Hand-over note: driverless diesel utility vehicle for mines

The customer runs supplies (bolts, mesh, pipe, food) along narrow drifts. Each trip takes a driver off the face for an hour. They want a small diesel utility vehicle that makes the trip without a driver, yet two people can still get in and drive it by hand at any moment. We expect to sell ten a year.

**Load**
- 500 kg in a bed that takes a 1,200 x 800 mm pallet, with its floor no higher than 900 mm.
- The bed tips its full load to at least 45 degrees.
- Site trailers weigh up to 500 kg and are towed on the level. Their drawbar has a 50.8 mm square shank and a 16 mm pin.

**Size**
- At most 3.4 m long, 1.9 m wide and 2.2 m high over everything.
- At most 1,100 kg empty, for the cage.
- 150 mm ground clearance when loaded.
- A 10 m turning circle over the tyres.

**Duty**
- Wet, dusty, potholed drifts and ramps of 1 in 7.
- Driverless, loaded: 10 km/h, also up the ramps. Driven on the level: 30 km/h.
- The drifts already carry UHF position tags. Site electrics are 12 V.

**Safety**
- It must notice people on all four sides and warn before it moves or tips.
- Anyone on either side, or on the radio, can stop it. It also stops if power or the engine fails, and stays stopped on a ramp.
- Riders need roll-over protection and lap belts to ISO 6683.

**Upkeep**
- Fuel, coolant, battery and air filter must be reached without tools.

**Money**
- Build cost about €60,000 each, with no more than €10,000 of tooling in the first year.

We are a steel fabrication shop. We have no foundry or press tools, and two welders.

---

## What the drift and the ramp demand

I plan for 930 kg empty, so 1,430 kg loaded. On a 1 in 7 ramp the slope takes 1.98 kN and rolling, at 4%, another 0.56 kN. That is 2.54 kN at the tyres, or 806 N m on 635 mm wheels. At 10 km/h it is 7.1 kW. A 16 kW three-cylinder diesel covers this with room for hydraulic losses.

## A pallet above the wheels, an engine below it

A bed between the rear tyres would be lower, but only 930 mm lies between them. The pallet would have to lie lengthwise, and the engine would lose its place. I put the bed over the wheels, where the pallet lies crosswise in 1,294 mm between the liners.

The stack sets the floor height. A tyre can rise to 720 mm, the mudguard tops lie at 745, the bed's underside at 765 and the floor ridges at 806.

The engine goes between the rails behind the seat. Under the bonnet its 400 mm length would not fit the 330 mm between the front cross members, and the steering and pedal actuators need that bay.

## A drive that a computer can hold

A clutch and gearbox would need several coordinated movements for each start. A hydrostatic transaxle needs one pull on one cable, and its pump centres itself when nobody pulls.

The 21 cm³ motor at 300 bar gives 100 N m. Times 3 and 3.2 that is 963 N m at the wheels before losses; I count on 720 continuous and 900 peak. The ramp's 806 N m is above the continuous figure, so driverless work stays in the low range. The high range turns the wheels at 335 rpm, which is 40 km/h.

A propeller shaft drives the front differential through a clutch. Engine and transaxle form one unit on four captive rubber mounts.

## Steering with a small motor

I allow 6 kN at the tie rods for tyres turned at a standstill. Over 132 mm of travel and 3.16 turns of the wheel, a purely mechanical column would need 40 N m. A 7.5 N m servo through a 2:1 chain gives 15 N m before losses, which a driver can overpower.

So the column turns a metering valve, and a 40/25 mm cylinder does the work: 766 mm² at 100 bar is 7.7 kN. Such valves leak, so a position sensor in the cylinder closes the loop.

## Pedals that a foot can always press

Ball-screw actuators work the brake, speed and range controls. On the brake, 1,200 N at 180 mm puts 2,160 N on a 19 mm piston 100 mm from the pivot. That is 76 bar before the return springs take their share. The two pedal actuators only pull: their forks slide 52 mm, so a rider can always press further.

## Stopping without power

The stop buttons (left post, dash, right end of the dash) and the radio hold two relays. When these drop, the fuel solenoid shuts, the motor driver loses its enable and a dump valve opens. A spring of at least 2 kN then pushes the wet discs' lever at 75 mm, giving 150 N m. Charge oil holds this brake off, so a stalled engine applies it too.

A front scanner alone would miss someone beside a wheel. Four flush radars therefore look out through the bumper, the rear guard and both side panels. A laser scanner, a camera and a tag reader find the way. A horn, a reversing alarm and a beacon give the warning.

## Suspension and tipping

In front are struts. Their coils of 12 mm wire are squeezed 60 mm at 36 N/mm, which gives 2.2 kN, about a quarter of the vehicle. Behind, a bent 60 x 6 mm tube carries two leaf springs, which also locate it. The heavy transaxle stays on the frame, off the unsprung axle. The hitch tube is welded under the beam.

One ram tips the bed. Load and bed make 2.8 kN m about the hinge, and the ram's lever is 255 mm, so it must push 11 kN. The tipping circuit has its own relief valve, set to 90 bar, at which a 50 mm bore gives 17.7 kN. The ram stands 230 mm right of centre.

## Made ten at a time

The tooling limit rules out castings and injection moulds of our own. The frame is sawn box tube with laser-cut lugs, in S235. I use S355 where the ram, springs and wheels load it most. Several laser-cut plates slip over a tube or a pin, so the welders spend less time measuring.

Cowl, bonnet, dash, mudguards and flares are 4 mm sheet, vacuum-formed and routed; this asks for leaning walls and large radii. Hubs and bearing housings are turned from C45. The drive units, struts, leaf springs, wheels and sensors are bought.

## Wiring

A fuse box under the seat feeds a junction box under the bonnet through an 80 A circuit. The computer, radio and stop board sit in a sealed aluminium box high on the roll hoop, with glands in its floor. Rear leads follow the left upper rail, and the rear member shields them from the tail pipe. Hoses leave the cab inboard of the steered tyres.

## Assembly and service

The welded frame takes the power unit from above, then front drive, steering, struts, rear axle, half shafts and hubs. Cooling, tank, controls, panels and wheels follow, then bed, roll frame and electronics box.

The seat cushion tips forward over a hatch to battery, air cleaner and radiator cap. The fuel filler stands beside the seat. A prop holds the raised empty bed.

## Check against the brief

- **Length, width, height:** met. 3,074 mm from hinge plates to bumper screws, 1,672 mm from the left stop button to the loop on the right wing, and 1,983 mm.
- **Mass:** 930 kg is an estimate; to be weighed.
- **Ground clearance:** to be tested. A full load sinks the rear springs 21 mm and leaves about 175 mm under the rear skid. The front skid's bolt heads start at 184 mm. Riders and the tyres' squash take more off.
- **Turning circle:** 8.3 to 9.2 m over the tyres, from lock angles of 34 and 30 degrees; to be driven.
- **Pallet and floor height:** met, 1,294 mm wide and 806 mm high.
- **Tipping 500 kg:** the angle is met, 50 degrees; the rear frame's strength is open, as below.
- **Hitch:** the pin fits its 16.5 mm hole. With a 4 mm wall the hitch tube would open only 52 mm and take the shank only if its corners were rounded by 2 mm or more. Its wall is therefore 3 mm: the 54 mm opening also takes a sharp-cornered shank, though with 3.2 mm of play. Towing is to be tested.
- **Ramp at 10 km/h:** power suffices, 7.1 of 16 kW. The low range's ratio isn't in the model yet; it must bring the continuous 720 N m above 806. Then to be tested.
- **30 km/h driven:** met, 40 km/h; at 30, rolling takes 4.7 of the 16 kW.
- **Wet, dust and potholes:** not shown. The seals are to be tested and the frame's fatigue life worked out.
- **Tags and 12 V:** all circuits are 12 V. Whether the reader picks up the site's tags at 10 km/h is to be tested.
- **Detection, warning, stopping and holding on the ramp:** to be tested. Holding needs 630 N m at the wheels. What the discs give there from 150 N m on their lever must be worked out first.
- **Roll-over:** to be tested. Belts to ISO 6683 are bought; their welded lugs must still pass its anchorage test.
- **Access without tools:** met for the four items named. Brake fluid lies under a bonnet with four bolts.
- **Cost and tooling:** not costed. Bought drive units, laser-cut steel and formed panels serve both, but quotes for the units and for seven forming moulds must come in before release.

Weak spots, still open:
- If the ram stalled at the pump's 140 bar, I estimate up to 350 MPa in the rear frame, against a yield of 355. That is why the tipping circuit's own relief valve opens at 90 bar: the ram still pushes 17.7 kN against the 11 it needs, or 14.6 with the pallet against the headboard, 187 mm further forward, and the estimate falls to 225 MPa, which strain gauges must confirm before release.
- A full load leaves 9 mm before the rear bump rubbers touch, so potholes will drive the axle into them. Stiffer leaf springs must be worked out.
- With all four motors at their peak and the headlamps on, the front circuit draws 62.5 A. The radiator fan and the electronics box can take 15 A each on top. The alternator gives 60 A, so the battery makes up 32.5 A during such peaks, and more with the fuse box's lamps and valves. I have yet to work out the average draw; above 60 A it needs a larger alternator.

design.py (build123d, millimetres) builds the pieces and their assembly, and ends with product, the parts list, where each made piece names the folder of its shop programs. Its other words: bodies: what moves as one, the first standing still; joins: how the copies of a body hold; joints: a tree, each at 0 in the pose drawn; stops: copies that meet at the end of a range; loops: pins that close a linkage; couples: gears, screws, belts and cables; followers: pushed along until they touch; rolls: how it runs on the floor; springs: their two ends; cables: drawn only; order: each copy with the way it comes from, and how far; show: about six seconds of the product at work; along: threaded on before the wire is fixed; carries: the load of its use; yearly: how many are made in a year; spec: the ratings, loads, sizes and flows of such a product; drives: what moves each axis; tools: tool points with their payload. Part 1 of 8:

FILE: design.py
"""Driverless diesel utility vehicle for mines. x to its right, y forward, z up; the origin lies on the floor under the rear axle."""

import math
from functools import cache

from build123d import *


# Wheels and hubs
WHEELBASE, FRONT_TRACK, REAR_TRACK = 1965, 1150, 1180
TYRE_D, TYRE_W, RIM_D, TREAD_BLOCKS = 635, 250, 305, 24
AXLE_Z = TYRE_D / 2
BOLT_CIRCLE, PILOT_D, DISC_T = 110, 60, 5  # wheel face: 4 x M12 on PCD 110
WHEEL_PITCH, WHEEL_BOSS_H, WHEEL_CONE = 1.5, 9, (14, 22)  # M12 x 1.5 wheel bolts with 60 degree cones, each in a pressed boss that springs
WHEEL_CONE_H = (WHEEL_CONE[1] - WHEEL_CONE[0]) / 2 / math.tan(math.radians(30))
WHEEL_FACE, HUB_FLANGE_T, HUB_NOSE = 30, 12, 40  # outward from the tyre's middle
BEARING_BORE, BEARING_D, BEARING_W, BEARING_BACK = 40, 74, 40, -30
JOURNAL_D, SEAT_D = BEARING_BORE + 0.02, BEARING_D - 0.04  # m6 and P7
UPRIGHT_T, AXLE_END_T, UPRIGHT_BORE = 12, 15, 66
SPLINE = (6, 21, 25, 5)  # ISO 14: teeth, root, tip, width
JOINT_INSET, SHAFT_LENGTH, BELL_LENGTH, SPLINE_HUB = 90, 310, 46, 35
CROSS_PIN_D, SPLINE_PLAY, SPLINE_PILOT = 6, 0.04, 20
RACE_R, CAGE_R, BELL_R, BOOT_R, NECK_R, JOINT_BALL_R = 20, 24, 30, 32.5, 10, 3.5  # constant-velocity joints, good for 40 degrees

# Box sections: width, height, wall
RAIL_BOX, CAB_BOX, UPPER_BOX, FRONT_BOX = (50, 80, 3), (60, 60, 3), (50, 60, 3), (60, 50, 3)
POST_BOX, STAY_BOX, RUNNER_BOX, BEAM_BOX = (50, 50, 3), (40, 40, 3), (40, 50, 4), (60, 50, 4)
BED_BOX, CORNER_BOX, GATE_BOX, STILE_BOX = (40, 30, 2), (40, 60, 2), (35, 30, 2), (60, 35, 2)

# Chassis
RAIL_X, RAIL_BOTTOM, RAIL_REAR, RAIL_FRONT = 160, 200, -120, 2330
RAIL_TOP, RAIL_SIDE = RAIL_BOTTOM + RAIL_BOX[1], RAIL_X + RAIL_BOX[0] / 2
SILL_X, HOOP_Y, SEAT_FRONT_Y, TOE_Y = 625, 800, 1245, 1520
CAB_HALF = CAB_BOX[0] / 2
CAB_INSIDE, CAB_OUTSIDE = SILL_X - CAB_HALF, SILL_X + CAB_HALF
FLOOR_Z, FLOOR_T, PANEL_T = RAIL_TOP + CAB_BOX[1], 2.5, 1.5
FLOOR_TOP = FLOOR_Z + FLOOR_T
UPPER_X, UPPER_TOP, UPPER_REAR = 380, 705, -370
UPPER_BOTTOM, UPPER_Z, UPPER_INSIDE = UPPER_TOP - UPPER_BOX[1], UPPER_TOP - UPPER_BOX[1] / 2, UPPER_X - UPPER_BOX[0] / 2
REAR_MEMBER_Y, OUTRIGGER_Y, STAY_FOOT_Y, GUARD_PLATE_Y, GUARD_PLATE_PITCH = -215, 520, -92, -312, 200
STAY_LEAN = math.degrees(math.atan2(STAY_FOOT_Y - REAR_MEMBER_Y, UPPER_BOTTOM - RAIL_TOP))
STAY_LENGTH = math.hypot(STAY_FOOT_Y - REAR_MEMBER_Y, UPPER_BOTTOM - RAIL_TOP)
BAY_HALF, BAY_BOTTOM = 195, 710
BAY_REAR, BAY_FRONT, BAY_TOP = WHEELBASE - BAY_HALF, WHEELBASE + BAY_HALF, BAY_BOTTOM + FRONT_BOX[1]
FIREWALL_Y, FIREWALL_TOP = BAY_REAR - CAB_HALF, 1000
FIREWALL_BACK = FIREWALL_Y - FLOOR_T
WELL_HALF, TOE_KICK, TOE_TOP = 265, 400, 735  # between the toe boards, which clear the steered tyres, the floor runs on to the firewall
TOE_PATH = [(TOE_Y - FLOOR_T / 2, FLOOR_TOP), (TOE_Y - FLOOR_T / 2, TOE_KICK), (FIREWALL_Y - FLOOR_T / 2, BAY_BOTTOM - 5), (FIREWALL_Y - FLOOR_T / 2, TOE_TOP)]
STANCHION_TOP, CAP_T, FOOT_T, FOOT_PITCH = 1050, 10, 8, 92
SCUTTLE_Z = 975
DECK_T, SKID_T, DIFF_PLATE_T, LUG_T, LUG_REACH, HANGER_T = 3, 4, 10, 5, 35, 6
DECK_TOP = BAY_TOP + DECK_T

# Front suspension and steering
ARM_X, ARM_Z, ARM_SPREAD, ARM_T, ARM_SWING = RAIL_SIDE + LUG_REACH, 235, 110, 10, 10.5
EYE_D, EYE_BORE, EYE_W, SLEEVE_D, ARM_SLEEVE, DAMPER_SLEEVE = 40, 30, 40, 18, 44, 32
BALL_X, BALL_Z, BALL_D, BALL_NECK, SOCKET_BOLTS = 500, 220, 26, 24, (65, 120)
STRUT_X, STRUT_TOP, STRUT_PITCH, TOWER_Z, TOWER_T = 385, 840, 84, 860, 5
STRUT_BOLTS, STRUT_FOOT_OUT = (72, 72), 24  # the foot reaches outboard, the way that the wheel's load tips it
TOP_BALL_D, TOP_BALL_HALF, STRUT_NUT_WAY = 40, 12, 32
KNUCKLE_BOTTOM, KNUCKLE_TOP = BALL_Z + BALL_NECK, 412
KNUCKLE_X = FRONT_TRACK / 2 + BEARING_BACK - UPRIGHT_T
COIL_D, COIL_WIRE, COIL_TURNS, COIL_FITTED, COIL_FREE, COIL_Z = 110, 12, 6, 220, 280, 580
RACK_Y, RACK_HALF, RACK_TRAVEL, BARREL_HALF, ROD_HALF = WHEELBASE - 105, 195, 66, 103, 172  # the piston is the lock stop: inner wheel 34 degrees, outer 30
TIE_X, TIE_Y, TIE_LENGTH = 437, WHEELBASE - 125, 146
TIE_Z, TIE_RISE = KNUCKLE_TOP + BALL_NECK, 12  # the tie rods rise inboard as the arms do, so that the toe holds within 0.1 degree up to the bump rubber
RACK_Z = TIE_Z + TIE_RISE  # the inner balls lie on the rod's axis
STUD_D, STUD_TAPER, STUD_PILOT = 16, 1 / 8, 13  # the ball studs' 1:8 cone, ISO 7803
UPRIGHT_HALF, GUSSET_T, GUSSET_Y = 68, 8, 60
STRUT_PISTON, BUMP_RUBBER_H, STROKE_RESERVE, FORK_PLAY, END_FLOAT = 130, 68, 14, 0.4, 1
RACK_PLATE_T, RACK_BOLTS, RACK_BORE, RACK_ROD_D, VALVE_CC = 10, (170, 90), 40, 25, 32
COLUMN_RATIO = math.pi / 4 * (RACK_BORE ** 2 - RACK_ROD_D ** 2) / (1000 * VALVE_CC) * 360  # degrees of the column for each mm of the rod
RACK_SEAT = BAY_REAR + POST_BOX[1] / 2 + RACK_PLATE_T

# Rear suspension
BEAM_D, BEAM_WALL, BEAM_R, BEAM_END_Y, BEAM_BOW_Y = 60, 6, 120, -95, -300
BEAM_X = REAR_TRACK / 2 + BEARING_BACK - AXLE_END_T
BEAM_PATH = [(BEAM_X, BEAM_END_Y, 0), (290, BEAM_END_Y, 0), (130, BEAM_BOW_Y, 0), (-130, BEAM_BOW_Y, 0), (-290, BEAM_END_Y, 0), (-BEAM_X, BEAM_END_Y, 0)]
LEAF_SEAT, LEAF_T, LEAF_W, LEAVES, LEAF_FRONT, LEAF_REAR, LEAF_EYE_Z = 440, 6, 45, 5, 420, -280, 520  # 110 N/mm a side
LEAF_TOP = LEAF_SEAT + LEAVES * LEAF_T
SEAT_T, CLAMP_T, CLAMP_BOLTS, AXLE_SWING = 12, 12, (66, 100), 7
SHACKLE_T, SHACKLE_GAP = 8, 54
DAMPER_X, STUB_LENGTH = 295, 88
DAMPER_PISTON, DAMPER_EYE = 72, (38, 24, 30)  # the eye: diameter, width, bore
BUFFER_GAP, BUFFER_H = 30, 60  # a full load takes 21 of the gap
BUFFER_Z = LEAF_TOP + CLAMP_T + BUFFER_GAP + BUFFER_H
DAMPER_FOOT, DAMPER_HEAD = (-105, LEAF_SEAT + LUG_REACH), (100, UPPER_BOTTOM - LUG_REACH)
HITCH_BOX, HITCH_LENGTH, HITCH_Y = (60, 60, 3), 170, -345  # opens 54 for a sharp-cornered 50.8 shank
HITCH_Z = AXLE_Z - BEAM_D / 2 - HITCH_BOX[1] / 2 - 2

# Power train
CRANK_Z, BELL_Y, BELL_BOLTS, PUMP_Y, PUMP_Z, PUMP_BOLTS = 440, 330, (250, 130), -170, 520, (180, 100)
MOUNT_YS, MOUNT_PAD_T, MOUNT_H, UNIT_FOOT_T = (110, 670), 12, 30, 12
MOUNT_D, MOUNT_SPIGOT, MOUNT_SLEEVE, REBOUND_H = 50, 30, 16, 17  # 1100 N/mm up and down: at the tyres' grip the inner joints sink 3
MOUNT_TOP = RAIL_TOP + MOUNT_PAD_T + MOUNT_H
PROP_X, PROP_Z, PROP_REAR, PROP_FRONT = 65, 242, 300, 1830
SLIP_LENGTH, SLIP_ENGAGED, PLUNGE = 210, 80, 15  # the front end slides on a spline, so far either way
CROWN_D, CROWN_X, CROWN_T, LAYSHAFT_Z, MOTOR_Z = 190, 30, 12, 392, 478
FRONT_CROWN_X = 2 * PROP_X - CROWN_X - CROWN_T  # on the far side of its pinion, so that both axles turn the same way
PUMP_SHAFT_Z, DRIVE_GEAR_Y, DRIVE_GEAR_W = 552, 268, 20
DRIVE_GEAR_D = PUMP_SHAFT_Z - CRANK_Z - 0.2
PUMP_CONTROL_AT, GOVERNOR_LINK_AT, SELECTOR_AT = (-125, -215, 495), (-50, -200, 634), (-125, 296, 256)
SPRING_BRAKE_AT, SPRING_BRAKE_SEAT, SPRING_BRAKE_BOLTS, SPRING_BRAKE_FOOT, SPRING_BRAKE_STROKE = (-145, 0, 425), -109, (80, 88), 8, 20
BRAKE_LEVER_AT, BRAKE_LEVER_W, PARK_WIRE_Z, PARK_ANCHOR_Y = (SPRING_BRAKE_AT[0], 190, 350), 24, 452, 255
BRAKE_UNION_AT = (-RAIL_X, 420, RAIL_TOP + 18)
INPUT_RATIO, FINAL_RATIO, PINION_RATIO, SPIDER_RATIO = 3, 3.2, 4.3, 1.6
DIFF_BOLTS, EXHAUST_X, EXHAUST_Z, EXHAUST_Y, EXHAUST_PITCH = (80, 120), -212, 570, 400, 70
SILENCER_FOOT_AT, SILENCER_FOOT_PITCH, SILENCER_STAY_T = (-67, -72, 610), 30, 3  # the stay stands on the transaxle, which shakes with the engine
FILTER_AT = (64, -185, 402)
RADIATOR_AT, RADIATOR_PITCH, CORE_T, FAN_D, FAN_Z = (0, 900, FLOOR_TOP), 380, 60, 280, 158
RADIATOR_H, RADIATOR_TOP_PITCH = 325, 410  # two ears hold its top to the cross member behind it
BAFFLE_Y, BAFFLE_T, BAFFLE_XS, TAB_W = 812, 5, (-540, -175, 245, 540), 36
# What passes through the baffle: x, z, diameter
BAFFLE_LEADS = ((-400, 370, 12), (-290, 370, 12), (-360, 590, 10), (-317, 620, 10), (-267, 410, 12), (-218, 442, 22), (-227, 510, 14), (204, 538, 10))
BAFFLE_HOSES = ((-112, 621, 32), (-113, 368, 32), (110, 365, 15), (135, 365, 15), (180, 603, 44), (293, 581, 10), (308, 585, 12))
TANK_AT, TANK_SIZE, FILLER_X = (410, 1020, FLOOR_TOP), (340, 290, 290), 552
BATTERY_AT, BATTERY_SIZE, BATTERY_PAD_T = (-440, 1020, FLOOR_TOP), (240, 175, 190), 5
PADDED_BATTERY = (*BATTERY_SIZE[:2], BATTERY_SIZE[2] + 0.8 * BATTERY_PAD_T)  # the strap squeezes its pad by a fifth
CLEANER_AT, CLEANER_PITCH = (-150, 1120, FLOOR_TOP), 170
STRAP_T, STRAP_W, STRAP_R, STRAP_FOOT = 2, 50, 5, 24

# Cargo bed
BED_HALF, BED_REAR, BED_FRONT, BED_BOTTOM, BED_TOP, BED_TIP = 700, -453, 720, 765, 1090, 50
BED_INSIDE, BED_FLOOR, BED_WALL_TOP = BED_HALF - BED_BOX[0], BED_BOTTOM + BED_BOX[1], BED_TOP - BED_BOX[1]
BED_MIDDLE, BED_RAIL_X = (BED_REAR + BED_FRONT) / 2, BED_HALF - BED_BOX[0] / 2
BED_RIBS, RIDGES, RIDGE_PITCH, BED_FLOOR_T, SKIN_T = 5, 7, 180, 1.5, 1.2
PIVOT_Y, PIVOT_Z, RUNNER_REAR, BOSS_D, BED_PIN_D = -350, BED_BOTTOM - RUNNER_BOX[1] / 2, -372, 25, 16
RAM_X, RAM_REACH, RAM_PIN_D, RAM_EYE_W, RAM_LUG_T = 230, 45, 25, 30, 8
RAM_CLOSED, RAM_TRAVEL, RAM_PORTS = 632, 315, (60, 400)  # the piston bottoms as the bed lands and tops out at full tip
RAM_FOOT, RAM_HEAD = (OUTRIGGER_Y, RAIL_TOP + RAM_REACH), (40, PIVOT_Z)
BED_PROP_AT, BED_PROP_BAR, BED_PROP_SEAT, BED_PROP_SWING = (335, DAMPER_HEAD[0] + UPPER_BOX[0] / 2 + LUG_REACH, UPPER_Z), (15, 30), 548, 100
PEG_Y, PEG_D, PEG_LENGTH, PEG_CHEEK_X, PROP_REST_Y = 290, 20, 88, 319, 620
GATE_Y, GATE_BOTTOM, GATE_HINGE_Z, GATE_LATCH_Z, GATE_END_T, GATE_PLATE_T = -482.5, 770, 780, 1030, 10, 8
GATE_HALF = BED_HALF - 1 - GATE_END_T
GATE_MIDDLE, GATE_BORDER, GATE_SKIN_DROP = (GATE_BOTTOM + BED_TOP) / 2, 14, 12
GATE_RIVETS = (2 * GATE_HALF - STILE_BOX[0] - 20, 160)
STOP_PIN_D, LATCH_PLATE_T, GATE_HINGE_AHEAD = 20, 15, 8  # the open gate lies 6 below the floor
GATE_HINGE_Y, GATE_STOP = GATE_Y + GATE_HINGE_AHEAD, (-50, -(GATE_BOX[0] + STOP_PIN_D) / 2 - GATE_HINGE_AHEAD)
TAIL_LAMP_X, TAIL_LAMP_Z, TAIL_LAMP_PITCH = 505, 725, 80
TAIL_LAMP_Y = BED_REAR + BED_BOX[0]

# Roll frame and what it carries
HOOP_D, BOW_D, BAR_D, ROLL_WALL, HOOP_R, BOW_R = 50, 45, 40, 3, 100, 135
ROLL_FOOT, HOOP_Z, BOW_Z, BACK_BAR_Z, BROW_Y, COPE = STANCHION_TOP + CAP_T + FOOT_T, 1958, 1835, 1295, 1430, 12
HOOP_PATH = [(SILL_X, 0, 0), (SILL_X, 0, HOOP_Z - ROLL_FOOT), (-SILL_X, 0, HOOP_Z - ROLL_FOOT), (-SILL_X, 0, 0)]
BOW_PATH = [(0, 0, 0), (0, 0, 150), (0, -210, BOW_Z - ROLL_FOOT), (0, HOOP_Y + COPE - BAY_REAR, BOW_Z - ROLL_FOOT)]
SUPPORT_T, SHELF_T, SHELF_OUT = 6, 6, (110, 50)
LAMP_SHELF_Z, CAMERA_SHELF_Z, STOP_SHELF_Z = 1255, 1485, 1150
READER_X, READER_Z, READER_SIZE, READER_PITCH = 420, 1568, (255, 465, 30), 330
BOX_W, BOX_H, BOX_DEEP, DOOR_DEEP, BOX_T, BOX_Z = 510, 450, 105, 68, 2, 1650
BOX_MOUNTS, ISOLATOR_H, SPACER_H, TRAY_T, RIM_W, GASKET_T, GASKET_SQUEEZE = (380, READER_PITCH), 20, 8, 5, 20, 5, 1.6
MOUNT_SEAL, CLINCH_HOLE, AERIAL_X, BREATHER_X = (8.4, 29, 2), 5.4, 140, -50
BOX_STANDOFF = ISOLATOR_H + MOUNT_SEAL[2]
TRAY_TOP = BOX_T + SPACER_H + TRAY_T
DOOR_EDGE = BOX_DEEP + 2 * BOX_T + GASKET_T - GASKET_SQUEEZE
DOOR_FACE, DOOR_HINGE, DOOR_HINGE_Y, LOCK_X = DOOR_EDGE + DOOR_DEEP, (-BOX_W / 2 - 8, DOOR_EDGE - 1.5), 140, 215
GLAND_XS, GLAND_Z, CAM_T, HINGE_SCREWS = (-215, -165, -115, 10, 90, 160, 210), 60, 4, ((8, 23), (22, 23))
# Units on the tray: place, then width, height, depth
MODULES = {"computer": ((-50, 85), (210, 140, 60)), "radio": ((140, 85), (70, 90, 35)), "switch": ((-120, -65), (140, 110, 40)), "buffer": ((155, -55), (80, 140, 70))}
MODULE_EAR, EAR_T, SOCKET_PITCH, SOCKET_H = 10, 3, 24, 8
BOARD_AT, BOARD_SIZE, BOARD_HOLES, BOARD_T, STANDOFF_H, HEADER_H = (33, -65), (100, 80), (90, 70), 1.6, 8, 7
BOARD_PLUGS = {"J1": (-36, -33), "J2": (-36, 33), "J3": (24, 33), "J4": (43, 14), "J5": (19, -33), "J6": (32, -33), "J7": (43, -24), "J8": (-16, -33)}

# Bodywork
SHELL_T, COWL_R, GUARD_R, FLARE_R, DASH_R, PANEL_HOLE, PANEL_WASHER = 4, 60, 45, 35, 20, 7.5, (6.4, 18, 1.6)
COWL_AT = (0, 1620, BAY_BOTTOM + 1)
BONNET_HALF, BONNET_REAR, BONNET_LIP, COWL_STAY_X, COWL_STAY_T, COWL_BOLT_AHEAD = 335, 40, 195, 305, 6, 32
HEADLAMP_SIZE, HEADLAMP_PITCH, GRILLE_PITCH, GRILLE_T = (250, 125), 210, 480, 5
MUDGUARD_AT, MUDGUARD_TILT, MUDGUARD_ARM_T, MUDGUARD_ARM_YS, MUDGUARD_BOLT_XS = (420, 0, 412), -6, 6, (-150, 250), (470, 600)
MUDGUARD_TOP = 745  # close under the bed: a tyre rises to 720 when the axle rolls from stop to stop
FLARE_AT, FLARE_TILT, FLARE_BOLT_X, FLARE_PITCH = (600, WHEELBASE, 492), 14, 625, 260
LOOP_D, LOOP_R, LOOP_SPAN, LOOP_OUT, LOOP_PLATE_T, LOOP_Y, LOOP_Z = 20, 55, 185, 180, 8, 1820, 865
LOOP_PATH = [(0, -LOOP_SPAN / 2, 0), (0, -LOOP_SPAN / 2, LOOP_OUT), (0, LOOP_SPAN / 2, LOOP_OUT), (0, LOOP_SPAN / 2, 0)]
HIP_D, HIP_WALL, HIP_R, HIP_Y = 25, 2, 60, 900
HIP_PATH = [(0, 0, 0), (0, 0, 330), (0, 320, 260), (0, 320, 0)]
HORN_T, HORN_BOLT_YS, GUARD_BAR_D, GUARD_BAR_LENGTH, GUARD_BARS = 8, (-100, -35), 30, 680, ((64, 320), (82, 365), (100, 410))
BUMPER_Y, BUMPER_Z, BUMPER_H, BUMPER_T, SCANNER_PITCH = 2525, 330, 100, 4, 60
SCANNER_Y, SCANNER_HOOD_Z, SHIM_T = 2442, 539, 1.5  # the scanner stands back between bumper and hood
SEAT_DECK_T, SEAT_Y, DECK_BOLTS, BACKREST_Z, BACKREST_BOLTS = 2, 1060, (1130, 190), 965, (700, 100)
SEAT_HALF, SEAT_PIVOT, SEAT_TIP, SEAT_REST_X, SEAT_REST_LENGTH = 521, (203, 40), 121, 480, 90  # the cushion tips forward onto the dash
BELT_XS, BELT_AT, BELT_LUG_T, BELT_TANG_T = (532, 40), (HOOP_Y + CAB_HALF + 22, 745), 10, 3
BELT_LEAN, BUCKLE_STALK, BUCKLE_NOTCH = 40, 80, (144, -80)  # reels and buckles lean forward, clear of the backrest; the cushion is notched for the buckles
MAIN_SWITCH_X, MAIN_SWITCH_Z, HEEL_PANEL_Z, VENT_H = -550, 600, (UPPER_Z + FLOOR_Z) / 2 + 6, 24
DECK_BOLT_Y, PARK_AT, PARK_PITCH = 1022, (-558, 1022, UPPER_TOP + SEAT_DECK_T), 130

# Controls
COLUMN_AT, COLUMN_RAKE, COLUMN_D, COLUMN_LENGTH, COLUMN_FOOT = (-350, 1600, 907), 55, 20, 356, 9
COLUMN_PINS, CHEEK_XS, CHEEK_T, COLUMN_PLATE_T, DASH_FACE = (20, 57, 108.5, 345), (290, 530), 5, 6, 135
VALVE_BOLTS, SERVO_BOLTS, DASH_BOLT_X = (58, 58), (36, 36), 470
SPOOL_TOP, SPOOL_SPLINE, SPOOL_FLOAT = -15, (12, 16.4, 19.6, 18), 0.3  # the valve's 12-tooth column spline: teeth, root, tip, length
CHEEK_MIDDLE, CHEEK_GAP = -sum(CHEEK_XS) / 2 - COLUMN_AT[0], CHEEK_XS[1] - CHEEK_XS[0] - CHEEK_T
CHAIN_GUARD_HALF, GUARD_PILLAR_H, CHAIN_GUARD_SCREWS, SERVO_LENGTH = 53, 70, (204, 84), 140
CHAIN_PITCH, CHAIN_ROLLER, CHAIN_LINKS, COLUMN_TEETH, SERVO_TEETH, CHAIN_CENTRES, CHAIN_Z, SERVO_PIN = 9.525, 6.35, 50, 30, 15, 128.96, 42, 29  # 06B-1
BRAKE_X, SPEED_X, RANGE_X = -230, -30, -120
LEVER_XS = (BRAKE_X, SPEED_X, RANGE_X)
LEVER_Y, LEVER_Z, LEVER_T, LEVER_W, LEVER_ARM, LEVER_BORE, FORK_GAP = 1660, 970, 8, 26, 180, 16, 21
LEVER_PLATE_T, PEDAL_W, PAD_AT, PAD_LEAN, PAD_OFFSETS = 10, 32, (-125, -475), 30, (20, -20)  # the pads stand 85 apart and 150 above the floor
BRAKE_STROKE, SPEED_STROKE, RANGE_SWING = 52, 37, 11  # at the forks; the brake pedal strokes both chambers of the master cylinder fully
BRAKE_SWING, SPEED_SWING = (math.degrees(math.asin(stroke / LEVER_ARM)) for stroke in (BRAKE_STROKE, SPEED_STROKE))
LEVER_WALL = FIREWALL_BACK - LEVER_PLATE_T
CLEVIS_W, NIPPLE_W, WIRE_OFFSET = 20, 26, 30
WIRE_XS = (SPEED_X + WIRE_OFFSET, RANGE_X + WIRE_OFFSET)
WIRE_REACH, WIRE_ROD_D, GUIDE_LENGTH, WIRE_LUG_T, WIRE_HUB_TAIL, WIRE_DROP_Y = 170, 6, 115, 8, 32, 1945  # the ends of the push-pull wires
WIRE_HUB_Y = LEVER_Y + WIRE_REACH
SPRING_BAR_D, SPRING_BAR_AT, SPRING_EAR, SPRING_POST_D, SPRING_POST_H = 14, (1572, 882), (-22, -145), 8, 17
SPRING_SIDE, SPRING_FAN = LEVER_T / 2 + SPRING_POST_H - 2, 5  # a spring on either side of each pedal
ACTUATOR_LENGTH, ACTUATOR_CLOSED, ACTUATOR_PIN_D, LEVER_PIN_D, LOST_MOTION = 315, 205, 8, 10, BRAKE_STROKE
ROD_NOSE = ACTUATOR_LENGTH - LOST_MOTION - 25
ACTUATOR_Y, ACTUATOR_Z = LEVER_Y + ACTUATOR_LENGTH, LEVER_Z - LEVER_ARM
MASTER_Z, MASTER_PITCH, MASTER_BORE, MASTER_STROKE, MASTER_SET, MASTER_LENGTH = 870, 64, 19, 32, 0.4, 150
JUNCTION_AT, JUNCTION_SIZE = (150, 1990, DECK_TOP), (130, 100, 55)
DASH_UNDER, DASH_ROW, CLUSTER_X, CLUSTER_PITCH, DASH_STOP_X = -66, 15, 110, 190, 250  # the dash is cut away along the column, for the knees
FUSE_BOX_AT, DRIVER_AT, DRIVER_SIZE = (-215, 995, FLOOR_TOP), (-130, 2060, DECK_TOP), (170, 110, 45)
FIREWALL_PORTS, DECK_PORTS, PORT_D = ((-480, 782), (150, 900)), ((215, 1835), (110, 1835), (WIRE_XS[1], WIRE_DROP_Y - 16), (150, 2095), (WIRE_XS[0], WIRE_DROP_Y - 16)), 32
CARRIER_XS, LEAD_CARRIER_XS, LOOM_X, CARRIER_REACH = (-212, -105, 212, 266), (-290, -400), -266, 30
CARRIER_Z, LEAD_Z, CROSS_YS = RAIL_TOP - CARRIER_REACH, FLOOR_Z + CARRIER_REACH, (HOOP_Y, SEAT_FRONT_Y, TOE_Y - CAB_HALF)
HOSE_PORT_X, HOSE_PORT_ZS, VALVE_PORT_XS = -243, (630, 674), (-22, 22)  # the hoses leave the cab inboard of the steered tyre
HOSE_GUARD_X, HOSE_GUARD_W, HOSE_GUARD_PITCH, HOSE_GUARD_Z, HOSE_GUARD_Y = -355, 170, 120, 545, 1600

# Guarding people. Driverless, the vehicle keeps to its low range, 10 km/h, and sounds for two seconds before it moves or tips
RADAR_FACE, RADAR_BODY, RADAR_PITCH = (100, 40), (150, 50, 28), 128  # a radar looks through a panel on each of the four sides, down to the floor
SIDE_RADAR_Z, REAR_RADAR_Z = 370, 660
SOUNDER_SIZE, HORN_AT, ALARM_AT = (70, 44, 60), (35, 2110), (130, -274)
BEACON_X, BEACON_BACK, BEACON_D = -335, 50, 90  # on the brow bar
RIGHT_STOP_AT, STOP_LEAD_X, TIP_SWITCH_X = (1568, 965), -25, -45

# Standard fasteners by thread: across flats, bolt head height, nut height, lock nut height
HEXAGON = {4: (7, 2.8, 3.2, 5), 5: (8, 3.5, 4.7, 6.2), 6: (10, 4, 5.2, 7), 8: (13, 5.3, 6.8, 9.2), 10: (16, 6.4, 8.4, 11.4), 12: (18, 7.5, 10.8, 14.4), 16: (24, 10, 14.8, 19.6)}
CLEAR = {3: 3.4, 4: 4.5, 5: 5.5, 6: 6.6, 8: 9, 10: 11, 12: 13}
CIRCLIP = {8: (7.6, 0.8), 10: (9.6, 1), 16: (15.2, 1), 25: (23.9, 1.2)}  # DIN 471: groove, thickness
UP, DOWN, RIGHT, LEFT, FORE, AFT = (0, 0, 1), (0, 0, -1), (1, 0, 0), (-1, 0, 0), (0, 1, 0), (0, -1, 0)
STANDING = (Align.CENTER, Align.CENTER, Align.MIN)
SIDES = {"right": 1, "left": -1}


# Places

def toward(point, way):
    """A place whose z axis points that way."""
    return Plane(point, z_dir=way).location


def pair(x, y, z, turn=Rot(0, 0, 0)):
    """A place on the right and its fellow on the left, which may be turned over."""
    return [Pos(x, y, z), Pos(-x, y, z) * turn]


def outward(x, y, z, sense=1):
    """Places on the right and on the left whose z axes point away from the middle (or, with -1, toward it)."""
    return [Plane((s * x, y, z), x_dir=FORE, z_dir=(s * sense, 0, 0)).location for s in (1, -1)]


def spread(pitch, middle=0):
    return (middle - pitch / 2, middle + pitch / 2)


def grid(pitches):
    return [(u, v) for u in spread(pitches[0]) for v in spread(pitches[1])]


def link(x, foot, head):
    """The place of a strut that is pinned along x at foot (y, z) and points to head."""
    return Plane((x, *foot), x_dir=RIGHT, z_dir=(0, head[0] - foot[0], head[1] - foot[1])).location


def swung(point, pivot, angle):
    """A point of a plane after it has turned about the pivot."""
    arm = (Vector(point) - Vector(pivot)).rotate(Axis.Z, angle)
    return (pivot[0] + arm.X, pivot[1] + arm.Y)


def facet(point, bearing, rise):
    """A panel's face: it looks along the bearing (0 ahead, 90 to the right) and so many degrees upward."""
    turn = Rot(0, 0, -bearing) * Rot(rise, 0, 0)
    return Plane(point, x_dir=(turn * Pos(LEFT)).position, z_dir=(turn * Pos(FORE)).position)


def both(point, bearing, rise):
    return [facet(point, bearing, rise), facet((-point[0], *point[1:]), -bearing, rise)]


def seat_on(face, point, way):
    """The place where a line through the point meets a panel's face."""
    run = (face.origin - Vector(point)).dot(face.z_dir) / Vector(way).dot(face.z_dir)
    return Plane(Vector(point) + Vector(way) * run, x_dir=face.x_dir, z_dir=face.z_dir).location


def strut_travel(angle):
    """How far a strut lengthens when its arm swings up by the angle."""
    span = math.dist(swung((BALL_X, BALL_Z), (ARM_X, ARM_Z), angle), (STRUT_X, STRUT_TOP))
    return math.sqrt(span ** 2 - (BALL_X - STRUT_X) ** 2) - (STRUT_TOP - BALL_Z)


def damper_travel(angle):
    """How far a rear damper lengthens when the axle swings down by the angle."""
    return math.dist(swung(DAMPER_FOOT, (LEAF_FRONT, LEAF_EYE_Z), angle), DAMPER_HEAD) - DAMPER_LENGTH


FLIP, OVER = Rot(0, 180, 0), Rot(180, 0, 0)
CORNERS = outward(FRONT_TRACK / 2, WHEELBASE, AXLE_Z) + outward(REAR_TRACK / 2, 0, AXLE_Z)
HUB_BOLTS = grid((BOLT_CIRCLE / math.sqrt(2),) * 2)
STRUT_HOLES = [(x + STRUT_FOOT_OUT, y) for x, y in grid(STRUT_BOLTS)]
SPRING_POSTS = {s: swung((LEVER_Y + SPRING_EAR[0], LEVER_Z + SPRING_EAR[1]), SPRING_BAR_AT, s * SPRING_FAN) for s in (-1, 1)}
INNER_JOINT = JOINT_INSET + SHAFT_LENGTH
OUTPUT_FACE = INNER_JOINT + BELL_LENGTH + SPLINE_HUB
DAMPER_LENGTH, RAM_LENGTH = math.dist(DAMPER_FOOT, DAMPER_HEAD), math.dist(RAM_FOOT, RAM_HEAD)
RAM_STROKE = math.dist(RAM_FOOT, swung(RAM_HEAD, (PIVOT_Y, PIVOT_Z), BED_TIP)) - RAM_LENGTH
COLUMN = Pos(COLUMN_AT) * Rot(90 - COLUMN_RAKE, 0, 0)
COLUMN_AXIS = Plane(COLUMN).z_dir
ENCLOSURE = Pos(0, HOOP_Y - SUPPORT_T / 2 - BOX_STANDOFF, BOX_Z) * Rot(90, 0, 0)
READER = Pos(READER_X, HOOP_Y - SUPPORT_T / 2, READER_Z) * Rot(90, 0, 0)
TOE_BOARD = facet((0, *TOE_PATH[1]), 180, math.degrees(math.atan2(TOE_PATH[2][0] - TOE_PATH[1][0], TOE_PATH[2][1] - TOE_KICK)))
WALL_PORTS = [*FIREWALL_PORTS, *((HOSE_PORT_X, z) for z in HOSE_PORT_ZS)]
BAFFLE_HOLES = [(x, z) for z in (FLOOR_TOP + TAB_W / 2, UPPER_BOTTOM - TAB_W / 2) for x in BAFFLE_XS]
HOSE_GUARD_BOLTS = [seat_on(TOE_BOARD, (x, 0, HOSE_GUARD_Z), FORE) * Pos(0, 0, PANEL_T / 2) for x in spread(HOSE_GUARD_PITCH, HOSE_GUARD_X)]
SILENCER_FOOT_HOLES = [(x, SILENCER_FOOT_AT[1], SILENCER_FOOT_AT[2] - AXLE_Z) for x in spread(SILENCER_FOOT_PITCH, SILENCER_FOOT_AT[0])]
RADIATOR_EARS = [Pos(x, HOOP_Y + CAB_HALF + TAB_W / 2, FLOOR_TOP + RADIATOR_H) for x in spread(RADIATOR_TOP_PITCH, RADIATOR_AT[0])]
SHELF_X, SHELF_Y = SILL_X + SHELF_OUT[0], HOOP_Y + SHELF_OUT[1]
RAIL_Z, SCANNER_AT = (RAIL_BOTTOM + RAIL_TOP) / 2, (0, SCANNER_Y, BUMPER_Z + BUMPER_H / 2)

# Faces of the formed panels, each about the panel's own origin
COWL_TOPS = [facet((0, 400, 330), 0, 83), facet((0, 400, 330), 0, 73)]
COWL_NOSE, COWL_CHEEKS, COWL_SIDES = facet((0, 780, 0), 0, 14), both((325, 780, 0), 22, 18), both((715, 80, 0), 86, 4)
COWL_FACES = [*COWL_TOPS, COWL_NOSE, *COWL_CHEEKS, *COWL_SIDES, *both((360, 400, 328), 50, 79.2), *both((360, 400, 328), 28, 70.9), *both((620, 0, 0), 150, 3), facet((0, -130, 0), 180, 4)]
BONNET_FACES = [*(top.offset(SHELL_T) for top in COWL_TOPS), COWL_NOSE.offset(SHELL_T + 2), *both((440, 0, 0), 90, 4), facet((0, -70, 0), 180, 4)]
COWL_BOLTS = [seat_on(top, (x, y + COWL_BOLT_AHEAD - COWL_AT[1], 0), UP) for top, y in zip(COWL_TOPS, (BAY_REAR, BAY_FRONT)) for x in (COWL_STAY_X, -COWL_STAY_X)]
HEADLAMPS = [seat_on(cheek, (s * 478, 0, 120), FORE) for cheek, s in zip(COWL_CHEEKS, (1, -1))]
GRILLE = seat_on(COWL_NOSE, (0, 0, 130), FORE)
MUDGUARD_HIGH, MUDGUARD_SHOULDER, FLARE_HIGH = MUDGUARD_TOP - MUDGUARD_AT[2], 293, BAY_BOTTOM - FLARE_AT[2]
MUDGUARD_FACES = [facet((0, 0, MUDGUARD_HIGH), 0, 90), facet((0, -388, 71), 180, 14), facet((0, -230, MUDGUARD_SHOULDER), 180, 52), facet((0, 540, -59), 0, 14), facet((0, 350, MUDGUARD_SHOULDER), 0, 50),
                  facet((335, 0, 0), 90, 3), facet((292, 0, MUDGUARD_SHOULDER), 90, 48), facet((270, -330, 216), 138, 36), facet((-80, 0, 0), -90, 4)]
MUDGUARD_ARCH = [(-345, -130), (-310, 126, 80), (-175, 232, 150), (280, 232, 150), (440, 106, 100), (505, -130)]
FLARE_FACES = [facet((0, 0, FLARE_HIGH), 0, 90), facet((0, -430, -107), 180, 19), facet((0, 345, FLARE_HIGH), 22, 35), facet((135, 0, 0), 86, 4.5), facet((-70, 0, 0), -90, 4)]
FLARE_ARCH = [(-405, -160), (-330, 70, 100), (-210, 176, 150), (190, 176, 120), (310, 50, 40), (330, -160)]
DASH_AT = (0, COWL_AT[1] - 2, 780)
DASH_COLUMN = Pos(DASH_AT).inverse() * COLUMN
DASH_FACES = [Plane(DASH_COLUMN * Pos(0, 0, DASH_FACE)), Plane(DASH_COLUMN * toward((0, DASH_UNDER, 0), AFT)), facet((0, 0, 288), 180, 84), *both((590, 0, 0), 96, 0)]
CLUSTER_SEAT, DASH_STOP_SEAT, TIP_SWITCH_SEAT = (DASH_COLUMN * Pos(x - COLUMN_AT[0], DASH_ROW, DASH_FACE) for x in (CLUSTER_X, DASH_STOP_X, TIP_SWITCH_X))
RIGHT_STOP_SEAT = seat_on(DASH_FACES[3], Vector(0, *RIGHT_STOP_AT) - DASH_AT, RIGHT) * OVER


# Features that many pieces share

def outline(corners):
    """A flat outline through corners (u, v), or (u, v, radius) where they are rounded."""
    points, edges, stops = [Vector(corner[:2]) for corner in corners], [], []
    for before, point, after, corner in zip(points[-1:] + points, points, points[1:] + points[:1], corners):
        back, ahead, radius = (before - point).normalized(), (after - point).normalized(), sum(corner[2:])
        half = math.radians(back.get_angle(ahead)) / 2
        stops.append((point + back * radius / math.tan(half), point + ahead * radius / math.tan(half)))
        if radius:
            edges.append(Edge.make_tangent_arc(stops[-1][0], -back, stops[-1][1]))
    edges += [Edge.make_line(a[1], b[0]) for a, b in zip(stops, stops[1:] + stops[:1])]
    face = Face(Wire(edges))
    return face if face.normal_at().Z > 0 else -face


def rectangle(w, h, radius=5, u=0, v=0):
    return [(u + a * w / 2, v + b * h / 2, *[radius] * (radius > 0)) for a, b in ((-1, -1), (1, -1), (1, 1), (-1, 1))]


def slab(corners, plane, thickness, mode=Mode.ADD):
    """Extrudes an outline evenly to both sides of the plane."""
    extrude(plane.offset(-thickness / 2) * outline(corners), thickness, dir=plane.z_dir, mode=mode)


def block(xs, ys, zs, radius=0, mode=Mode.ADD):
    """Adds a block between two values on each axis, its edges rounded."""
    lump = Solid.make_box(*(b - a for a, b in (xs, ys, zs)), Plane((xs[0], ys[0], zs[0])))
    add(lump.fillet(radius, lump.edges()) if radius else lump, mode=mode)


def boss(start, way, d, length, mode=Mode.ADD):
    with Locations(toward(start, way)):
        Cylinder(d / 2, length, align=STANDING, mode=mode)


def bore(start, way, d, length):
    boss(start, way, d, length, Mode.SUBTRACT)


def drill(places, d, length=30):
    """Holes through whatever lies within half the length of each place."""
    with Locations(*places):
        Cylinder(d / 2, length, mode=Mode.SUBTRACT)


def turn(profile, mode=Mode.ADD):
    """Revolves a half section (radius, z) about z."""
    revolve(Plane.XZ * outline(profile), Axis.Z, mode=mode)


def hexagon(flats, z, height, mode=Mode.ADD):
    with BuildSketch(Plane.XY.offset(z)) as head:
        RegularPolygon(flats / 2, 6, major_radius=False)
    extrude(head.sketch, height, mode=mode)


def spline_corners(play=0):
    teeth, root, tip, width = SPLINE
    half = width / 2 - play
    low, high = (math.sqrt((d / 2 - play) ** 2 - half ** 2) for d in (root, tip))
    tooth = [(low, -half), (high, -half), (high, half), (low, half)]
    return [swung(corner, (0, 0), 360 * k / teeth) for k in range(teeth) for corner in tooth]


def spline(plane, length, socket=False):
    extrude(plane * outline(spline_corners(0 if socket else SPLINE_PLAY)), length, dir=plane.z_dir, mode=Mode.SUBTRACT if socket else Mode.ADD)


def plate(thickness, corners, holes=(), windows=(), plane=Plane.XY):
    """A laser-cut plate about its middle plane, with holes (u, v, diameter) and windows."""
    with BuildPart() as piece:
        with BuildSketch(plane):
            add(outline(corners))
            for u, v, d in holes:
                with Locations((u, v)):
                    Circle(d / 2, mode=Mode.SUBTRACT)
            for window in windows:
                add(outline(window), mode=Mode.SUBTRACT)
        extrude(amount=thickness / 2, both=True)
    return piece.part


def lug(thickness, width, reach, hole):
    """A round-nosed lug: its hole lies along x at the origin, its foot so far below."""
    with BuildPart() as piece:
        with BuildSketch(Plane.YZ):
            Circle(width / 2)
            Rectangle(width, reach, align=(Align.CENTER, Align.MAX))
            Circle(hole / 2, mode=Mode.SUBTRACT)
        extrude(amount=thickness / 2, both=True)
    return piece.part


def fold(thickness, path, width, plane=Plane.YZ, radius=None):
    """Adds sheet whose middle runs along the path, with one inside radius at every bend."""
    radius = radius or 1.5 * thickness
    points = [Vector(p) for p in path]
    ways = [(b - a).normalized() for a, b in zip(points, points[1:])]
    faces = {1: [], -1: []}
    for point, before, after in zip(points, ways[:1] + ways, ways + ways[-1:]):
        across = (before + after).rotate(Axis.Z, 90) / (1 + before.dot(after)) * thickness / 2
        bend = before.cross(after).Z
        for side, face in faces.items():
            corner = point + across * side
            face.append((corner.X, corner.Y, *[radius + thickness * (bend * side < 0)] * (abs(bend) > 1e-6)))
    slab(faces[1] + faces[-1][::-1], plane, width)


def pan(depth):
    """A four-sided pan of the enclosure's size, its back on z = 0."""
    zone = 2 * BOX_T
    with BuildPart() as piece:
        for span, width, plane in ((BOX_H, BOX_W, Plane.YZ), (BOX_W, BOX_H, Plane.XZ)):
            half = (span - BOX_T) / 2
            fold(BOX_T, [(-half, depth), (-half, BOX_T / 2), (half, BOX_T / 2), (half, depth)], width - 3 * zone, plane, BOX_T)
            for s in (1, -1):  # above the corner reliefs the walls close to a welding gap
                slab(rectangle(BOX_T, depth - 1.5 * zone, 0, s * half, (depth + 1.5 * zone) / 2), plane, width - zone - 0.6)
    return piece.part


def box_tube(section, length, plane=Plane.XY, holes=()):
    """Box tube along the plane's normal, about its middle; holes (place, diameter) go through both walls."""
    w, h, wall = section
    with BuildPart() as piece:
        with BuildSketch(plane):
            RectangleRounded(w, h, 2 * wall)
            RectangleRounded(w - 2 * wall, h - 2 * wall, wall, mode=Mode.SUBTRACT)
        extrude(amount=length / 2, both=True)
        for place, d in holes:
            drill([place], d, 2 * w)
    return piece.part


def bent_tube(d, wall, path, radius):
    with BuildPart() as piece:
        with BuildLine():
            FilletPolyline(*path, radius=radius)
        with BuildSketch(Plane(path[0], z_dir=Vector(path[1]) - Vector(path[0]))):
            Circle(d / 2)
            if wall:
                Circle(d / 2 - wall, mode=Mode.SUBTRACT)
        sweep()
    return piece.part


def ring(d, hole, length, lead=0):
    """A sleeve along z about its middle, with lead-in chamfers."""
    with BuildPart() as piece:
        Cylinder(d / 2, length)
        if hole:
            Cylinder(hole / 2, length, mode=Mode.SUBTRACT)
        if lead:
            chamfer(piece.edges().filter_by(GeomType.CIRCLE), lead)
    return piece.part


def hull(faces, radius, inset=0):
    """The solid inside a panel's faces, every edge blended by the radius; inset gives the inner skin."""
    with BuildPart() as solid:
        Box(4000, 4000, 4000)
        for face in faces:
            split(bisect_by=face.offset(-radius), keep=Keep.BOTTOM)
        offset(amount=radius - inset)
    return solid.part


def radar_opening(place):
    """The window and the two screw holes of a radar."""
    slab(rectangle(RADAR_FACE[0] + 1, RADAR_FACE[1] + 1, 8), Plane(place), 12, Mode.SUBTRACT)
    drill([place * Pos(x, 0, 0) for x in spread(RADAR_PITCH)], CLEAR[5], 12)


# Chassis

def make_lower_rail():
    length = RAIL_FRONT - RAIL_REAR
    return box_tube(RAIL_BOX, length, Plane.XZ, [(toward((0, length / 2 + y, 0), RIGHT), SLEEVE_D) for y in HORN_BOLT_YS])


def make_crush_sleeve():
    """Its ends are chamfered for a weld that is dressed flush."""
    radius, half = (SLEEVE_D - 0.1) / 2, RAIL_BOX[0] / 2
    with BuildPart() as sleeve:
        turn([(6.25, -half), (radius - 1.5, -half), (radius, 1.5 - half), (radius, half - 1.5), (radius - 1.5, half), (6.25, half)])
    return sleeve.part


def make_cross_member():
    return box_tube(CAB_BOX, 2 * CAB_INSIDE, Plane.YZ)


def make_sill():
    return box_tube(CAB_BOX, TOE_Y - HOOP_Y + CAB_HALF, Plane.XZ)


def make_rear_stanchion():
    return box_tube(CAB_BOX, STANCHION_TOP - FLOOR_Z)


def make_front_stanchion():
    return box_tube(CAB_BOX, STANCHION_TOP - BAY_TOP)


def make_seat_leg():
    return box_tube(CAB_BOX, UPPER_BOTTOM - FLOOR_Z)


def make_seat_rail():
    return box_tube(CAB_BOX, SEAT_FRONT_Y - HOOP_Y, Plane.XZ)


def make_upper_rail():
    length = HOOP_Y - CAB_HALF - UPPER_REAR
    return box_tube(UPPER_BOX, length, Plane.XZ, [(toward((0, LEAF_REAR - UPPER_REAR - length / 2, 0), RIGHT), EYE_D)])


def make_rear_member():
    return box_tube(UPPER_BOX, 2 * UPPER_INSIDE, Plane.YZ, [(Pos(x, 0, 0), CLEAR[12]) for x in spread(GUARD_PLATE_PITCH)])


def make_outrigger():
    return box_tube(UPPER_BOX, UPPER_X - RAIL_X, Plane.YZ)


def make_rear_post():
    return box_tube(POST_BOX, UPPER_BOTTOM - RAIL_TOP)


def make_rear_stay():
    with BuildPart() as stay:
        add(box_tube(STAY_BOX, STAY_LENGTH + STAY_BOX[1]))
        for end, keep in ((1, Keep.BOTTOM), (-1, Keep.TOP)):
            split(bisect_by=Plane(Pos(0, 0, end * STAY_LENGTH / 2) * Rot(-STAY_LEAN, 0, 0)), keep=keep)
    return stay.part


def make_damper_stub():
    return box_tube(UPPER_BOX, STUB_LENGTH, Plane.YZ)


def make_front_post():
    return box_tube(POST_BOX, BAY_BOTTOM - RAIL_TOP)


def make_front_member():
    return box_tube(FRONT_BOX, 2 * CAB_OUTSIDE, Plane.YZ)


def make_stanchion_cap():
    return plate(CAP_T, rectangle(70, FOOT_PITCH + 32, 12), [(0, y, 10) for y in spread(FOOT_PITCH)] + [(0, 0, 14)])


def make_strut_tower():
    rise = TOWER_Z - BAY_TOP
    half = [(BAY_HALF + 22, 0), (BAY_HALF - 20, 0), (82, rise)]
    with BuildPart() as tower:
        fold(TOWER_T, [(-y, z) for y, z in half] + half[::-1], 110)
        drill([Pos(0, y, rise) for y in spread(STRUT_PITCH)], CLEAR[10])
        drill([Pos(0, 0, rise)], STRUT_NUT_WAY)
    return tower.part


def ears(at, size):
    """Where a cased electrical unit is screwed down."""
    return [(x, at[1]) for x in spread(size[0] + 2 * MODULE_EAR, at[0])]


def deck_ears():
    return ears(JUNCTION_AT, JUNCTION_SIZE) + ears(DRIVER_AT, DRIVER_SIZE)


def make_front_deck():
    screws = [(x, y - WHEELBASE, CLEAR[5]) for x, y in deck_ears()] + [(HORN_AT[0], HORN_AT[1] - WHEELBASE, CLEAR[8])]
    return plate(DECK_T, rectangle(550, 2 * BAY_HALF - 20), screws + [(x, y - WHEELBASE, PORT_D) for x, y in DECK_PORTS])


def make_rack_plate():
    return plate(RACK_PLATE_T, rectangle(2 * RAIL_X, 125), [(x, z, 10) for x, z in grid(RACK_BOLTS)], plane=Plane.XZ)


def make_front_skid():
    """Takes the front brakes' torque; it is welded to each rail inside and out."""
    return plate(DIFF_PLATE_T, rectangle(2 * RAIL_X, 360, 20), [(x, y, CLEAR[10]) for x, y in grid(DIFF_BOLTS)])


def make_rear_skid():
    return plate(SKID_T, rectangle(2 * RAIL_X, 860, 20), [(0, y, 50) for y in spread(520)] + [(PROP_X, PROP_REAR + SPLINE_HUB / 2 - BELL_Y, 25)])  # oil drains, and a way to the shaft's pin


def make_arm_lug():
    return plate(LUG_T, [(-30, -LUG_REACH), (30, -LUG_REACH), (16, 19, 18), (-16, 19, 18)], [(0, 0, 12.3)], plane=Plane.YZ)


def make_damper_lug():
    return lug(LUG_T, 38, LUG_REACH, 12.3)


def make_spring_hanger():
    return lug(HANGER_T, 70, UPPER_Z + 10 - LEAF_EYE_Z, 12.3)


def make_bed_hinge_plate():
    return lug(HANGER_T, 40, PIVOT_Z - UPPER_BOTTOM - 15, BED_PIN_D + 0.3)


def make_ram_lug():
    return lug(RAM_LUG_T, 50, RAM_REACH, RAM_PIN_D + 0.3)


def control_holes(d):
    """For the master cylinder, the wires' guide tubes and, of that diameter, the speed pedal's stop screw."""
    master = [(BRAKE_X, MASTER_Z, 20)] + [(x, MASTER_Z, CLEAR[8]) for x in spread(MASTER_PITCH, BRAKE_X)]
    return master + [(SPEED_X, MASTER_Z, d)] + [(x, ACTUATOR_Z, 16) for x in WIRE_XS]


def actuator_windows(z):
    return [rectangle(24, 68, 6, x, ACTUATOR_Z + 18 - z) for x in LEVER_XS]


def make_lever_plate():
    """Carries the pedals' loads to the cross members above and below it."""
    return plate(LEVER_PLATE_T, rectangle(305, 300, 10, -127.5, -105), [(x, z - LEVER_Z, d) for x, z, d in control_holes(10)], actuator_windows(LEVER_Z), Plane.XZ)


def make_cable_carrier():
    return lug(DECK_T, 46, CARRIER_REACH, PORT_D)


def make_spring_bar():
    return ring(SPRING_BAR_D, 0, 2 * CHEEK_XS[0] - CHEEK_T)

def make_lever_lug():
    return lug(LUG_T, 32, LEVER_WALL - LEVER_Y, LEVER_PIN_D + 0.3)


def make_actuator_lug():
    return lug(LUG_T, 24, ACTUATOR_Z - DECK_TOP, ACTUATOR_PIN_D + 0.3)


def make_mount_pad():
    return plate(MOUNT_PAD_T, rectangle(36, 60), [(0, 0, 10)])


def make_mudguard_arm():
    """Welded to the outside of the upper rail and bent over the mudguard; about the rail's top."""
    side, high = (UPPER_BOX[0] + MUDGUARD_ARM_T) / 2, MUDGUARD_TOP + MUDGUARD_ARM_T / 2 - UPPER_TOP
    with BuildPart() as arm:
        fold(MUDGUARD_ARM_T, [(side, -50), (side, high), (MUDGUARD_BOLT_XS[1] + 20 - UPPER_X, high)], 60, Plane.XZ)
        drill([Pos(x - UPPER_X, 0, high) for x in MUDGUARD_BOLT_XS], 6)
    return arm.part


def make_wing_rail():
    return plate(HANGER_T, rectangle(40, 2 * BAY_HALF - FRONT_BOX[0], 0), [(0, y, 6) for y in spread(FLARE_PITCH)])


def cowl_stay(seat, y, z):
    """An upright strap whose flange lies under the cowl at one of its bolts."""
    under = Pos(-COWL_STAY_X, -y, -z) * Pos(COWL_AT) * seat * Pos(0, 0, -SHELL_T - COWL_STAY_T / 2)
    knee, tip = (seat_on(Plane(under), (0, ahead, 0), UP).position for ahead in (0, COWL_BOLT_AHEAD + 14))
    with BuildPart() as stay:
        fold(COWL_STAY_T, [(0, 0), (0, knee.Z), (tip.Y, tip.Z)], 30)
        drill([under], 6)
    return stay.part


def make_rear_cowl_stay():
    return cowl_stay(COWL_BOLTS[0], BAY_REAR, SCUTTLE_Z + CAB_HALF)


def make_front_cowl_stay():
    return cowl_stay(COWL_BOLTS[2], BAY_FRONT, BAY_TOP)


def floor_bolts():
    """Where the radiator, the air cleaner and the two straps are bolted to the floor."""
    feet = [(x, at[1], EAR_T) for at, pitch in ((RADIATOR_AT, RADIATOR_PITCH), (CLEANER_AT, CLEANER_PITCH)) for x in spread(pitch, at[0])]
    return feet + [(at[0], y, STRAP_T) for at, size in ((TANK_AT, TANK_SIZE), (BATTERY_AT, BATTERY_SIZE)) for y in spread(size[1] + 2 * STRAP_FOOT, at[1])]


def make_floor():
    """Floor and firewall in one sheet, cut away for the toe boards; about their foot."""
    wall, middle = FIREWALL_Y - TOE_Y - FLOOR_T / 2, FLOOR_T / 2
    holes = [(x, z, PORT_D) for x, z in WALL_PORTS] + control_holes(CLEAR[12])
    with BuildPart() as floor:
        fold(FLOOR_T, [(HOOP_Y - TOE_Y, middle), (wall, middle), (wall, FIREWALL_TOP - FLOOR_Z)], 2 * CAB_INSIDE)
        for xs in ((WELL_HALF, CAB_OUTSIDE), (-CAB_OUTSIDE, -WELL_HALF)):
            block(xs, (0, wall + FLOOR_T), (0, TOE_TOP - FLOOR_Z), mode=Mode.SUBTRACT)
        drill([Pos(x, y - TOE_Y, 0) for x, y, _ in floor_bolts()], CLEAR[8])
        drill([Pos(x, y - TOE_Y, 0) for x, y in ears(FUSE_BOX_AT, JUNCTION_SIZE)], CLEAR[5])
        for x, z, d in holes:
            drill([toward((x, wall, z - FLOOR_Z), FORE)], d)
        for window in actuator_windows(FLOOR_Z):
            slab(window, Plane.XZ.offset(-wall), 10, Mode.SUBTRACT)
    return floor.part


def toe_board(side):
    with BuildPart() as board:
        fold(FLOOR_T, [(y - TOE_Y, z - FLOOR_Z) for y, z in TOE_PATH], CAB_INSIDE - WELL_HALF, Plane.YZ.offset(side * (CAB_INSIDE + WELL_HALF) / 2))
        if side < 0:
            drill([Pos(0, -TOE_Y, -FLOOR_Z) * bolt for bolt in HOSE_GUARD_BOLTS], CLEAR[6])
    return board.part


def make_right_toe_board():
    return toe_board(1)


def make_left_toe_board():
    return toe_board(-1)


def make_well_cheek():
    """Closes the side of the foot well."""
    wall, (kick, knee) = FIREWALL_BACK - TOE_Y, (z + 4 - FLOOR_TOP for _, z in TOE_PATH[1:3])
    return plate(FLOOR_T, [(-FLOOR_T, 0), (wall, 0, 4), (wall, knee), (-FLOOR_T, kick, 5)], plane=Plane.YZ)


def make_hose_guard():
    """Stands between the steering hoses and the driver's legs; about the foot of the toe board."""
    bolts = [Pos(-HOSE_GUARD_X, -TOE_Y, -FLOOR_Z) * bolt for bolt in HOSE_GUARD_BOLTS]
    foot = [(bolts[0] * Pos(0, y, FLOOR_T / 2)).position for y in (-16, 24)]
    with BuildPart() as guard:
        fold(PANEL_T, [(corner.Y, corner.Z) for corner in foot] + [(HOSE_GUARD_Y - TOE_Y, z - FLOOR_Z) for z in (610, 760)], HOSE_GUARD_W)
        drill(bolts, CLEAR[6])
    return guard.part


def make_bulkhead():
    with BuildPart() as bulkhead:
        fold(SEAT_DECK_T, [(0, UPPER_TOP + 42 - BACKREST_Z), (0, 80), (-30, 80)], 2 * CAB_INSIDE)
        drill([toward((x, 0, z), FORE) for x, z in grid(BACKREST_BOLTS)], CLEAR[8])
    return bulkhead.part


def make_heel_panel():
    vents = [rectangle(150, VENT_H, 10, x, z) for x in (-170, 0, 170) for z in range(-80, 81, 40)]
    return plate(PANEL_T, rectangle(2 * SILL_X + 20, UPPER_Z - FLOOR_Z), [(MAIN_SWITCH_X, MAIN_SWITCH_Z - HEEL_PANEL_Z, 22.5)], vents, Plane.XZ)
